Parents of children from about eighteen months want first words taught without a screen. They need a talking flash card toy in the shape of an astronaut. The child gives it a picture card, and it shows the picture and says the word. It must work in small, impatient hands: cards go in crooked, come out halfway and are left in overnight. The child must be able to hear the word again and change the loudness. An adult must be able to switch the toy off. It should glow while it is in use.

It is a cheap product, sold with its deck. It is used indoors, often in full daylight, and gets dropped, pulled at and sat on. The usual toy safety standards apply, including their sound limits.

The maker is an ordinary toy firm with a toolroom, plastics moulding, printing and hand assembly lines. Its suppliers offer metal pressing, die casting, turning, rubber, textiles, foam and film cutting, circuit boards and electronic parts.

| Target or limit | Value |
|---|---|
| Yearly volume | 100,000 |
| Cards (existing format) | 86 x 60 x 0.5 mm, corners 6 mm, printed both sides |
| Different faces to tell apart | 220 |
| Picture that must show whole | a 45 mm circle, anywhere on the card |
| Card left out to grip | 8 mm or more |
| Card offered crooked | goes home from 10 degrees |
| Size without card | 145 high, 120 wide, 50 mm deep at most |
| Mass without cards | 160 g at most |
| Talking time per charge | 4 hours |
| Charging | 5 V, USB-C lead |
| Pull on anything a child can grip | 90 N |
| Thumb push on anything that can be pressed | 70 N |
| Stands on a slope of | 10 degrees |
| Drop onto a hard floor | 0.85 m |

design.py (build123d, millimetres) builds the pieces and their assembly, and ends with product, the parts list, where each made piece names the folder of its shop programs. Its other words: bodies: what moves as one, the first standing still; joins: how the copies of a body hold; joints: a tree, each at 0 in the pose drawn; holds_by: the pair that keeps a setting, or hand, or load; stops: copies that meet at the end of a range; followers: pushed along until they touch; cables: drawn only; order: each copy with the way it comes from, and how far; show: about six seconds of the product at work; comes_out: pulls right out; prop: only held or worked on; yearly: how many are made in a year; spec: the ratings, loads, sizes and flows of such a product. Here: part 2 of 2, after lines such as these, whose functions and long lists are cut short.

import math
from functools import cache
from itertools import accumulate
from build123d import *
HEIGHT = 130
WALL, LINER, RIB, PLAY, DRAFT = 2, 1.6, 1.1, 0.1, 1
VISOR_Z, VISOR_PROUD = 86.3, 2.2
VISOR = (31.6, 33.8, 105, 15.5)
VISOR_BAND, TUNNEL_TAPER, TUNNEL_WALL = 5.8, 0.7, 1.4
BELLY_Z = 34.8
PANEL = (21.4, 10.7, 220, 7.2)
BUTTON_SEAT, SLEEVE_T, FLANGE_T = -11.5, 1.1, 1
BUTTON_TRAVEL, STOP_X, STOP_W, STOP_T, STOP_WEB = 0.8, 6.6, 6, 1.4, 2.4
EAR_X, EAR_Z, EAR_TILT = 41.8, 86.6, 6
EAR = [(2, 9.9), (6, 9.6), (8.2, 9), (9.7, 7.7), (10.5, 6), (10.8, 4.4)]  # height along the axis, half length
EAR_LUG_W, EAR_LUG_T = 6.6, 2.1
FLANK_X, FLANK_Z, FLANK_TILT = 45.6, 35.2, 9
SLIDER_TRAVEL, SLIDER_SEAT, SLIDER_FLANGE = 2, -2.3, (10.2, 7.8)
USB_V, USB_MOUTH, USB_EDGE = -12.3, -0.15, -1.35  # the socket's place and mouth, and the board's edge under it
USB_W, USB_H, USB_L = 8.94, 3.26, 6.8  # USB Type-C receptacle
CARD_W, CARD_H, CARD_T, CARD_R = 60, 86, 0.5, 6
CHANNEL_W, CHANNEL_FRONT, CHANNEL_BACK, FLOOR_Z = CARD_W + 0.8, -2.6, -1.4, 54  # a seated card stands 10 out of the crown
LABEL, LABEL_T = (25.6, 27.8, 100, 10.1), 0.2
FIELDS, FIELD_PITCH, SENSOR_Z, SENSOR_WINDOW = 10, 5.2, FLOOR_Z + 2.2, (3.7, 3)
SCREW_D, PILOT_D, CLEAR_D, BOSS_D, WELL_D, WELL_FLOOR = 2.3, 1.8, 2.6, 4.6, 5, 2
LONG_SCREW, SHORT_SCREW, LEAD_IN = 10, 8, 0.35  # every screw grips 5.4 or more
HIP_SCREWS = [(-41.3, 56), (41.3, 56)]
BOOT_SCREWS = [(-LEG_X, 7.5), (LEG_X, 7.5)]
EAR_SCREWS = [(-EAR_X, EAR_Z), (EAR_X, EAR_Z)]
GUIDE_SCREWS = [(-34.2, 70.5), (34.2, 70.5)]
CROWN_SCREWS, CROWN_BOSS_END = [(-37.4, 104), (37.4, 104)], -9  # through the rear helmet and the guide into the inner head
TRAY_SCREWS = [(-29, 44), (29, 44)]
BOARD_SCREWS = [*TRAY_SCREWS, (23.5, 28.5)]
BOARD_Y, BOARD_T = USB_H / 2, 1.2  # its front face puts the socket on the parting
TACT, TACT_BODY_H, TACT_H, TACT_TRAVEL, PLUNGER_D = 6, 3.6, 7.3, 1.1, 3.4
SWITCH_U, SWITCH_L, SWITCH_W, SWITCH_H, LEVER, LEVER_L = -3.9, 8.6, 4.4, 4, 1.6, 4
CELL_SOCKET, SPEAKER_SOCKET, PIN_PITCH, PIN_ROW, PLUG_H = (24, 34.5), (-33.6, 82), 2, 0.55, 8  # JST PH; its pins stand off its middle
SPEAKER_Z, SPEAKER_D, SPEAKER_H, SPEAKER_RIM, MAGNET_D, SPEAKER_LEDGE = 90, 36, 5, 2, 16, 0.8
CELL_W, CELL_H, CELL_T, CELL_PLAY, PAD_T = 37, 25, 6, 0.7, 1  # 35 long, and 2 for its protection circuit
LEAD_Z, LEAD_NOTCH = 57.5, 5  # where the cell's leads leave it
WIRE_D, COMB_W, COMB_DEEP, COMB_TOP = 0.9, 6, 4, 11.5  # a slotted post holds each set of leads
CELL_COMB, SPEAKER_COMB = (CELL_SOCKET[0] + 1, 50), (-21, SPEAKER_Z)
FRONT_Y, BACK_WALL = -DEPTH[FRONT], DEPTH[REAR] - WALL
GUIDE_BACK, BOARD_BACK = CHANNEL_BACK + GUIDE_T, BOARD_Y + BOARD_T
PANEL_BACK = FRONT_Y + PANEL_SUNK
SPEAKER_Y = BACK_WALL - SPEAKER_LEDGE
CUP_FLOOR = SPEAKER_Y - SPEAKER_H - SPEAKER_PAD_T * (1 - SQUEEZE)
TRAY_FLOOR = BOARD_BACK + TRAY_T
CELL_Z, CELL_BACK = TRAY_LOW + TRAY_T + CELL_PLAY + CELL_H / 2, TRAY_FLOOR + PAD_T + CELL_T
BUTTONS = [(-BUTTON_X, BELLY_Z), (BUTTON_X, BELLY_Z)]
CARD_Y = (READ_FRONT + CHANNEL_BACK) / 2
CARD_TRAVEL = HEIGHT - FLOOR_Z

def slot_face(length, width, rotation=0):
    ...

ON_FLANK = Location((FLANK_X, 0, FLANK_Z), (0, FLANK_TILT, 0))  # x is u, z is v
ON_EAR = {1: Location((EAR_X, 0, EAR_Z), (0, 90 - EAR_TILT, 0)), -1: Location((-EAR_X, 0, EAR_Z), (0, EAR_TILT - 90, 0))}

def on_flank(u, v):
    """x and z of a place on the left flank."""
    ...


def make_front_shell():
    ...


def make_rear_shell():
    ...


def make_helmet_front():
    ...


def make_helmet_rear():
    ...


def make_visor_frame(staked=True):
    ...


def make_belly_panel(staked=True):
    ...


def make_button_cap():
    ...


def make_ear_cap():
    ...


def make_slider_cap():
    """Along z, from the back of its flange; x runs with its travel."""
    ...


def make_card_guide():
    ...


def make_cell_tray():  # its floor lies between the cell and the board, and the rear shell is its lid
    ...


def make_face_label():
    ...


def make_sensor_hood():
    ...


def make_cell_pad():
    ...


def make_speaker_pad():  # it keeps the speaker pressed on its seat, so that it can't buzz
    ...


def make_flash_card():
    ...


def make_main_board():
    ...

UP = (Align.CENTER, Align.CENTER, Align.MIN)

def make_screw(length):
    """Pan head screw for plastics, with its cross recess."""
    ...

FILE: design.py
def make_tact_body():
    with BuildPart() as body:
        Box(TACT, TACT, TACT_BODY_H, align=UP)
        with Locations((0, 0, 1.4)):
            Cylinder(PLUNGER_D / 2 + 0.05, TACT_BODY_H, align=UP, mode=Mode.SUBTRACT)
    return body.solid()


def make_tact_plunger():
    with BuildPart() as plunger:
        with Locations((0, 0, 1.4 + TACT_TRAVEL)):
            Cylinder(PLUNGER_D / 2, TACT_H - 1.4 - TACT_TRAVEL, align=UP)
    return plunger.solid()


def make_switch_body():
    """x points out of the flank, from the switch's front face; y runs with its travel."""
    with BuildPart() as body:
        Box(SWITCH_W, SWITCH_L, SWITCH_H, align=(Align.MAX, Align.CENTER, Align.MIN))
        with Locations((0, 0, SWITCH_H / 2)):
            Box(2 * 3, LEVER + SLIDER_TRAVEL, LEVER + 0.1, mode=Mode.SUBTRACT)
    return body.solid()


def make_switch_lever():
    with BuildPart() as lever:
        with Locations((-2.95, 0, SWITCH_H / 2)):
            Box(2.95 + LEVER_L, LEVER, LEVER, align=(Align.MIN, Align.CENTER, Align.CENTER))
    return lever.solid()


def make_usb_socket():
    """USB Type-C receptacle; its mouth looks along x."""
    mouth = Plane((0, 0, USB_H / 2), x_dir=(0, 1, 0), z_dir=(1, 0, 0))
    with BuildPart() as socket:
        extrude(mouth * slot_face(USB_W, USB_H), amount=-USB_L)
        extrude(mouth * slot_face(8.34, 2.56), amount=-6.2, mode=Mode.SUBTRACT)
        with BuildSketch(mouth.offset(-6.2)):
            Rectangle(6.69, 0.7)
        extrude(amount=4.45)
    return socket.solid()


def make_wire_socket(pins):
    """JST PH header, with the window that keys its plug."""
    length = (pins - 1) * PIN_PITCH + 3.9
    with BuildPart() as socket:
        Box(length, 4.5, 6, align=UP)
        with Locations((0, 0, 1.2)):
            Box(length - 1, 3.5, 6, align=UP, mode=Mode.SUBTRACT)
        with Locations((0, -2, 2)):
            Box(length - 4.8, 1, 6, align=UP, mode=Mode.SUBTRACT)
    return socket.solid()


def make_wire_plug(pins):
    """JST PH plug, with its key and its grip."""
    length = (pins - 1) * PIN_PITCH + 3.9
    with BuildPart() as plug:
        with Locations((0, 0, 1.2)):
            Box(length - 0.96, 3.54, PLUG_H - 1.2, align=UP)  # 0.04 tight in its header
        with Locations((0, -1.9, 2.2)):
            Box(length - 5, 0.6, PLUG_H - 2.2, align=UP)
        with Locations((0, 0, PLUG_H - 1)):
            Box(length, 4.5, 1, align=UP)
    return plug.solid()


def make_speaker():
    """Rim, sunk cone, basket and magnet; it sounds toward -z."""
    r = SPEAKER_D / 2
    with BuildPart() as speaker:
        with BuildSketch(Plane.XZ):
            Polygon((0, 0.8), (5, 1.6), (r - 2, 0.5), (r - 2, 0), (r, 0), (r, SPEAKER_RIM), (r - 2, SPEAKER_RIM), (MAGNET_D / 2, 3),
                    (MAGNET_D / 2, SPEAKER_H), (0, SPEAKER_H), align=None)
        revolve()
        with Locations((0, -13, SPEAKER_RIM)):  # solder tags
            Box(8, 3, 1.2, align=UP)
    return speaker.solid()


def make_cell():
    with BuildPart() as cell:
        Box(CELL_W, CELL_H, CELL_T, align=UP)
        fillet(cell.edges().filter_by(Axis.Y), 1.5)
    return cell.solid()


def facing_front(at, y, turn=0):
    """At (x, z) and depth y, with the piece's z toward the front."""
    return Location((at[0], y, at[1])) * Rot(90, 0, 0) * Rot(0, 0, turn)


def facing_back(at, y, turn=0):
    return Location((at[0], y, at[1])) * Rot(-90, 0, 0) * Rot(0, 0, turn)


if __name__ == "__main__":
    ear, button = make_ear_cap(), make_button_cap()
    long_screw, short_screw = make_screw(LONG_SCREW), make_screw(SHORT_SCREW)
    tact_body, tact_plunger = make_tact_body(), make_tact_plunger()
    slider_place = ON_FLANK * Location((SLIDER_SEAT - 0.15 - FLANGE_T, 0, SLIDER_TRAVEL / 2), (0, 90, 0))
    case_screws = [(at, y + WELL_FLOOR) for places, y in ((BOOT_SCREWS, 0), (HIP_SCREWS, GUIDE_BACK), (EAR_SCREWS, EAR_LUG_T / 2)) for at in places]
    case_screws += [(at, BOARD_BACK) for at in GUIDE_SCREWS] + [(at, GUIDE_BACK + WELL_FLOOR) for at in CROWN_SCREWS]
    assembly = Compound(children=[
        Location() * make_front_shell(),  # Front shell-1
        Location() * make_rear_shell(),  # Rear shell-1
        Location() * make_helmet_front(),  # Helmet front-1
        Location() * make_helmet_rear(),  # Helmet rear-1
        Location((0, 0, VISOR_Z)) * make_visor_frame(),  # Visor frame-1
        Location((0, 0, BELLY_Z)) * make_belly_panel(),  # Belly panel-1
        *[Location((x, 0, z)) * button for x, z in BUTTONS],  # Button cap
        *[ON_EAR[way] * ear for way in (-1, 1)],  # Ear cap
        slider_place * make_slider_cap(),  # Slider cap-1
        Location() * make_card_guide(),  # Card guide-1
        facing_front((0, VISOR_Z), CHANNEL_BACK + LABEL_T + 0.05) * make_face_label(),  # Face label-1
        facing_back((0, SENSOR_Z), GUIDE_BACK) * make_sensor_hood(),  # Sensor hood-1
        facing_front((0, 0), BOARD_BACK) * make_main_board(),  # Main board-1
        *[facing_front(at, BOARD_Y) * tact_body for at in BUTTONS],  # Button switch
        *[facing_front(at, BOARD_Y) * tact_plunger for at in BUTTONS],  # Switch plunger
        facing_front(on_flank(SWITCH_U, 0), BOARD_Y, -FLANK_TILT) * make_switch_body(),  # Power switch-1
        facing_front(on_flank(SWITCH_U, SLIDER_TRAVEL / 2), BOARD_Y, -FLANK_TILT) * make_switch_lever(),  # Switch lever-1
        facing_front(on_flank(USB_MOUTH, USB_V), BOARD_Y, -FLANK_TILT) * make_usb_socket(),  # USB socket-1
        facing_back(CELL_SOCKET, BOARD_BACK) * make_wire_socket(3),  # Cell socket-1
        facing_back(CELL_SOCKET, BOARD_BACK) * make_wire_plug(3),  # Cell plug-1
        facing_back(SPEAKER_SOCKET, BOARD_BACK, -90) * make_wire_socket(2),  # Speaker socket-1
        facing_back(SPEAKER_SOCKET, BOARD_BACK, -90) * make_wire_plug(2),  # Speaker plug-1
        facing_front((0, SPEAKER_Z), SPEAKER_Y, -90) * make_speaker(),  # Speaker-1
        facing_back((0, SPEAKER_Z), CUP_FLOOR) * make_speaker_pad(),  # Speaker pad-1
        Location() * make_cell_tray(),  # Cell tray-1
        facing_back((0, CELL_Z), TRAY_FLOOR) * make_cell_pad(),  # Cell pad-1
        facing_front((0, CELL_Z), CELL_BACK) * make_cell(),  # Cell-1
        *[facing_back(at, y) * long_screw for at, y in case_screws],  # Case screw
        *[facing_back(at, TRAY_FLOOR if at in TRAY_SCREWS else BOARD_BACK) * short_screw for at in BOARD_SCREWS],  # Inner screw
        facing_front((0, FLOOR_Z + CARD_H / 2), CARD_Y + CARD_T / 2) * make_flash_card(),  # Flash card-1
    ])

SUIT, TRIM, SMOKE, DENSE_SMOKE = "#55bcc4 plastic", "#d3d2cc plastic", "#7a8e93 clear plastic", "#7a8e93 translucent plastic"
made = lambda folder, finish, material="ABS", **more: {"folder": folder, "material": material, "finish": finish, **more}
bought = lambda name, finish, material, grams: {"bought": name, "finish": finish, "material": material, "grams": grams}
TACT_SWITCH = "tactile switch 6 x 6 x 7.3 with rubber dome, makes at 0.5 mm, solid at 1.1 mm, 3 N, 12 V 50 mA"
SLIDE_SWITCH = "slide switch SK12D07, right angle, with detent, 2 mm travel, 30 V 0.5 A"
FROM_FRONT, FROM_BACK = [0, -1, 0], [0, 1, 0]
UP_FLANK = [math.sin(math.radians(FLANK_TILT)), 0, math.cos(math.radians(FLANK_TILT))]
OUT_OF_FLANK = [UP_FLANK[2], 0, -UP_FLANK[0]]
OUT_OF_EAR = {way: [way * math.cos(math.radians(EAR_TILT)), 0, math.sin(math.radians(EAR_TILT))] for way in (-1, 1)}
copies = lambda name, *numbers: [f"{name}-{k}" for k in numbers]
put = lambda names, way, travel=40: {"put": names, "from": way, "travel": travel}
wire = lambda colour, points: {"d": WIRE_D, "finish": f"{colour} plastic", "through": [["body", place, way] for place, way in points]}
PLUG_TOP, LEAD_BEND, IN_COMB = BOARD_BACK + PLUG_H, 3.2, COMB_TOP - COMB_DEEP + 0.6


def cell_lead(k):
    """The k-th of three: from the plug through the tray's comb and notch to the cell."""
    x, z = CELL_SOCKET[0] + (k - 1) * PIN_PITCH, CELL_SOCKET[1]
    return [([x, PLUG_TOP, z], [0, 1, 0]), ([x, PLUG_TOP + LEAD_BEND, z + LEAD_BEND], [0, 0, 1]),
            ([CELL_COMB[0], IN_COMB + k, CELL_COMB[1]], [0, 0, 1]), ([CELL_W / 2, CELL_BACK - CELL_T / 2, LEAD_Z + 1.2 * (k - 1)], [-1, 0, 0])]


def speaker_lead(k):
    """The k-th of two: from the plug through the guide's comb to the speaker's tag."""
    x, z = SPEAKER_SOCKET[0], SPEAKER_SOCKET[1] + (k - 0.5) * PIN_PITCH
    return [([x, PLUG_TOP, z], [0, 1, 0]), ([x + LEAD_BEND, PLUG_TOP + LEAD_BEND, z + 1], [1, 0, 0.5]),
            ([SPEAKER_COMB[0], IN_COMB + 1 + k, SPEAKER_COMB[1]], [1, 0, 0]), ([-14.5, SPEAKER_Y - SPEAKER_RIM - 1, SPEAKER_Z + 3 * (k - 0.5)], [1, 0.4, 0])]


SLIDER_AT = on_flank(0, SLIDER_TRAVEL / 2)
product = {
    "name": "Astronaut talking flash card reader",
    "yearly": 100000,
    "pieces": {
        "Front shell": made("front_shell", SUIT),
        "Rear shell": made("rear_shell", SUIT),
        # The helmet is smoke-tinted polycarbonate with a diffuser: the ribbed bosses close under it show through, and the lamps make it glow
        "Helmet front": made("helmet_front", SMOKE, "PC"),
        "Helmet rear": made("helmet_rear", DENSE_SMOKE, "PC"),  # more diffuser hides the speaker, the board and the leads
        "Visor frame": made("visor_frame", TRIM, set=True),
        "Belly panel": made("belly_panel", TRIM, set=True),
        "Button cap": made("button_cap", SUIT),
        "Ear cap": made("ear_cap", SUIT),
        "Slider cap": made("slider_cap", TRIM),
        "Card guide": made("card_guide", SUIT),
        "Cell tray": made("cell_tray", SUIT),
        "Face label": made("face_label", "#d8d8d8 plastic", "PET"),
        "Sensor hood": made("sensor_hood", "black foam", "foam"),
        "Cell pad": made("cell_pad", "white foam", "foam"),
        "Speaker pad": made("speaker_pad", "black foam", "foam"),
        "Main board": made("main_board", "white", "FR4"),
        "Button switch": bought(TACT_SWITCH, "black plastic", "PA6", 0.25),
        "Switch plunger": bought(TACT_SWITCH, "orange plastic", "PA6", 0.05),
        "Power switch": bought(SLIDE_SWITCH, "zinc steel", "steel DC01", 0.45),
        "Switch lever": bought(SLIDE_SWITCH, "black plastic", "acetal (POM)", 0.05),
        "USB socket": bought("USB Type-C receptacle, 6 pins, 5 V 3 A", "stainless steel", "stainless steel 304", 0.5),
        "Cell socket": bought("JST PH header B3B-PH-K, 2 A", "white plastic", "PA6", 0.15),
        "Cell plug": bought("JST PH plug PHR-3, 2 A", "white plastic", "PA6", 0.15),
        "Speaker socket": bought("JST PH header B2B-PH-K, 2 A", "white plastic", "PA6", 0.1),
        "Speaker plug": bought("JST PH plug PHR-2, 2 A", "white plastic", "PA6", 0.1),
        "Speaker": bought("film cone speaker 36 x 5, 8 ohm 1 W", "zinc steel", "steel DC01", 8),
        "Cell": bought("lithium polymer cell 602535, 3.7 V 500 mAh, with protection circuit and thermistor", "aluminium", "aluminium 1050-H14", 10),
        "Flash card": {**bought("printed and laminated flash card 86 x 60 x 0.5", "#d8d8d8 card", "card", 2), "prop": True},
        "Case screw": {"bought": f"TAPPING {SCREW_D}x{LONG_SCREW}"},
        "Inner screw": {"bought": f"TAPPING {SCREW_D}x{SHORT_SCREW}"},
    },
    "bodies": {
        "body": ["Front shell-1"],
        "card": ["Flash card-1"],
        "repeat button": ["Button cap-1"],
        "volume button": ["Button cap-2"],
        "repeat plunger": ["Switch plunger-1"],
        "volume plunger": ["Switch plunger-2"],
        # The cap moves 2.4 between the slot's ends and the lever 2 between its detents; both take the lever's stroke
        "slider": ["Slider cap-1", "Switch lever-1"],
    },
    "joins": [
        ["Visor frame-1", "Front shell-1", "stake"],
        ["Belly panel-1", "Front shell-1", "stake"],
        ["Face label-1", "Card guide-1", "glue"],
        ["Sensor hood-1", "Card guide-1", "glue"],
        ["Speaker pad-1", "Card guide-1", "glue"],
        ["Speaker-1", "Speaker pad-1", "glue"],
        ["Cell pad-1", "Cell tray-1", "glue"],
        ["Cell-1", "Cell pad-1", "glue"],
        *[[part, "Main board-1", "solder"] for part in (*copies("Button switch", 1, 2), "Power switch-1", "USB socket-1", "Cell socket-1", "Speaker socket-1")],
        # The plugs hold by their makers' locking ribs and pull out by hand
        ["Cell plug-1", "Cell socket-1", "press"],
        ["Speaker plug-1", "Speaker socket-1", "press"],
    ],
    "joints": [
        {"name": "card", "type": "slide", "on": "body", "moves": "card", "at": [0, CARD_Y, VISOR_Z], "axis": [0, 0, 1], "range": [0, CARD_TRAVEL], "comes_out": True},
        *[{"name": name, "type": "slide", "on": "body", "moves": f"{name} button", "at": [x, PANEL_BACK, z], "axis": [0, 1, 0], "range": [0, BUTTON_TRAVEL]}
          for name, (x, z) in zip(("repeat", "volume"), BUTTONS)],
        *[{"name": f"{name} switch", "type": "slide", "on": "body", "moves": f"{name} plunger", "at": [x, BOARD_Y - TACT_BODY_H, z], "axis": [0, 1, 0], "range": [0, TACT_TRAVEL]}
          for name, (x, z) in zip(("repeat", "volume"), BUTTONS)],
        {"name": "power", "type": "slide", "on": "body", "moves": "slider", "at": [SLIDER_AT[0], 0, SLIDER_AT[1]], "axis": UP_FLANK, "range": [-SLIDER_TRAVEL, 0],
         "holds_by": ["Switch lever-1", "Power switch-1"]},
    ],
    # Each switch's dome keeps its plunger against the cap's stem, and pushes both back
    "followers": [{"joint": f"{name} switch", "between": [f"Switch plunger-{k}", f"Button cap-{k}"], "toward": -1} for k, name in ((1, "repeat"), (2, "volume"))],
    "stops": [
        {"joint": "card", "at": 0, "between": ["Flash card-1", "Card guide-1"]},
        *[stop for k, name in ((1, "repeat"), (2, "volume")) for stop in (
            {"joint": name, "at": 0, "between": [f"Button cap-{k}", "Belly panel-1"]},
            {"joint": name, "at": BUTTON_TRAVEL, "between": [f"Button cap-{k}", "Main board-1"]})],
        *[{"joint": "power", "at": end, "between": ["Switch lever-1", "Power switch-1"]} for end in (-SLIDER_TRAVEL, 0)],
    ],
    # Rails: 5 V 0.2 A from the USB socket to the charger; 3.7 V from the cell (0.4 A at most) through a 0.5 A fuse and the power
    # switch to the lamps and the regulator; 3.3 V 0.4 A from there to controller, flash, sensors and the speaker's transistor bridge.
    # Buttons and sensors sit on the board and go to the controller's inputs. The cell has three leads (plus, minus, thermistor)
    # and the speaker two from its bridge, all 28 AWG (0.8 A), each set with a keyed plug. No lead runs to a rear half.
    "cables": [
        *[wire(colour, cell_lead(k)) for k, colour in enumerate(("yellow", "black", "red"))],
        *[wire(colour, speaker_lead(k)) for k, colour in enumerate(("white", "blue"))],
    ],
    "order": [
        {"put": ["Front shell-1"]},
        put(["Belly panel-1"], FROM_FRONT),
        put(["Helmet front-1"], FROM_FRONT),
        put(["Visor frame-1"], FROM_FRONT),
        put(copies("Button cap", 1, 2), FROM_BACK),
        {"group": "guide", "steps": [
            {"put": ["Card guide-1"]}, put(["Face label-1"], FROM_FRONT, 10), put(["Sensor hood-1", "Speaker pad-1"], FROM_BACK, 15)]},
        put(["@guide"], FROM_BACK),
        {"group": "board", "steps": [
            {"put": ["Main board-1"]},
            *[put([f"Button switch-{k}", f"Switch plunger-{k}"], FROM_FRONT, 15) for k in (1, 2)],
            put(["Power switch-1", "Switch lever-1"], FROM_FRONT, 15),
            put(["USB socket-1"], FROM_FRONT, 15),
            put(["Cell socket-1", "Speaker socket-1"], FROM_BACK, 15),
            put(["Slider cap-1"], OUT_OF_FLANK, 15)]},
        put(["@board"], FROM_BACK),
        put(["Cell tray-1"], FROM_BACK),
        put(copies("Inner screw", 1, 2, 3) + copies("Case screw", 7, 8), FROM_BACK, 20),
        put(["Cell pad-1"], FROM_BACK, 20),
        put(["Cell-1", "Speaker-1"], FROM_BACK, 20),
        put(["Cell plug-1", "Speaker plug-1"], FROM_BACK, 15),
        put(["Rear shell-1"], FROM_BACK),
        put(copies("Case screw", 1, 2, 3, 4), FROM_BACK),
        put(["Helmet rear-1"], FROM_BACK),
        *[put([f"Ear cap-{k}"], OUT_OF_EAR[way], 20) for k, way in ((1, -1), (2, 1))],
        put(copies("Case screw", 5, 6, 9, 10), FROM_BACK),
        put(["Flash card-1"], [0, 0, 1], CARD_TRAVEL + 10),
    ],
    "show": [
        {"move": {"card": CARD_TRAVEL}, "seconds": 1.2},
        {"move": {"power": -SLIDER_TRAVEL}, "seconds": 0.5},
        {"move": {"card": 0}, "seconds": 1.5},
        {"light": True, "seconds": 0.8},
        {"move": {"repeat": BUTTON_TRAVEL}, "seconds": 0.4},
        {"move": {"repeat": 0}, "seconds": 0.4},
        {"move": {"volume": BUTTON_TRAVEL}, "seconds": 0.4},
        {"move": {"volume": 0}, "seconds": 0.4},
        {"move": {"power": 0}, "seconds": 0.5},
    ],
    # The mass is an estimate. A loud peak draws 0.34 A; with loud speech, lamps and sensors the mean is 0.12 A at most, which gives 4 hours.
    # Loads: the 90 N pull of a toy's abuse test on what a child can grip, and a thumb's 70 N on what it can press.
    "spec": {
        "size": [107, None, None], "grams": 127, "volts": 3.7, "watts": 0.44, "run_hours": 4,
        "loads": [
            {"on": "Ear cap-2", "newtons": 90, "way": OUT_OF_EAR[1], "at": [EAR_X + EAR[1][0], 0, EAR_Z]},
            *[{"on": "Visor frame-1", "newtons": 90, "way": FROM_FRONT, "at": [0, FRONT_Y, VISOR_Z + way * (VISOR[1] - VISOR_BAND / 2)]} for way in (1, -1)],
            *[{"on": "Belly panel-1", "newtons": 90, "way": FROM_FRONT, "at": [x, PANEL_BACK, BELLY_Z + z]} for x, z in ((PANEL[0], 0), (0, -PANEL[1]))],
            {"on": "Helmet rear-1", "newtons": 90, "way": FROM_BACK, "at": [0, 0, HEIGHT - WALL / 2]},
            {"on": "Card guide-1", "newtons": 70, "way": FROM_BACK, "at": [0, CHANNEL_BACK, VISOR_Z]},
            {"joint": "repeat", "newtons": 70},
            {"joint": "volume", "newtons": 70},
        ],
    },
}
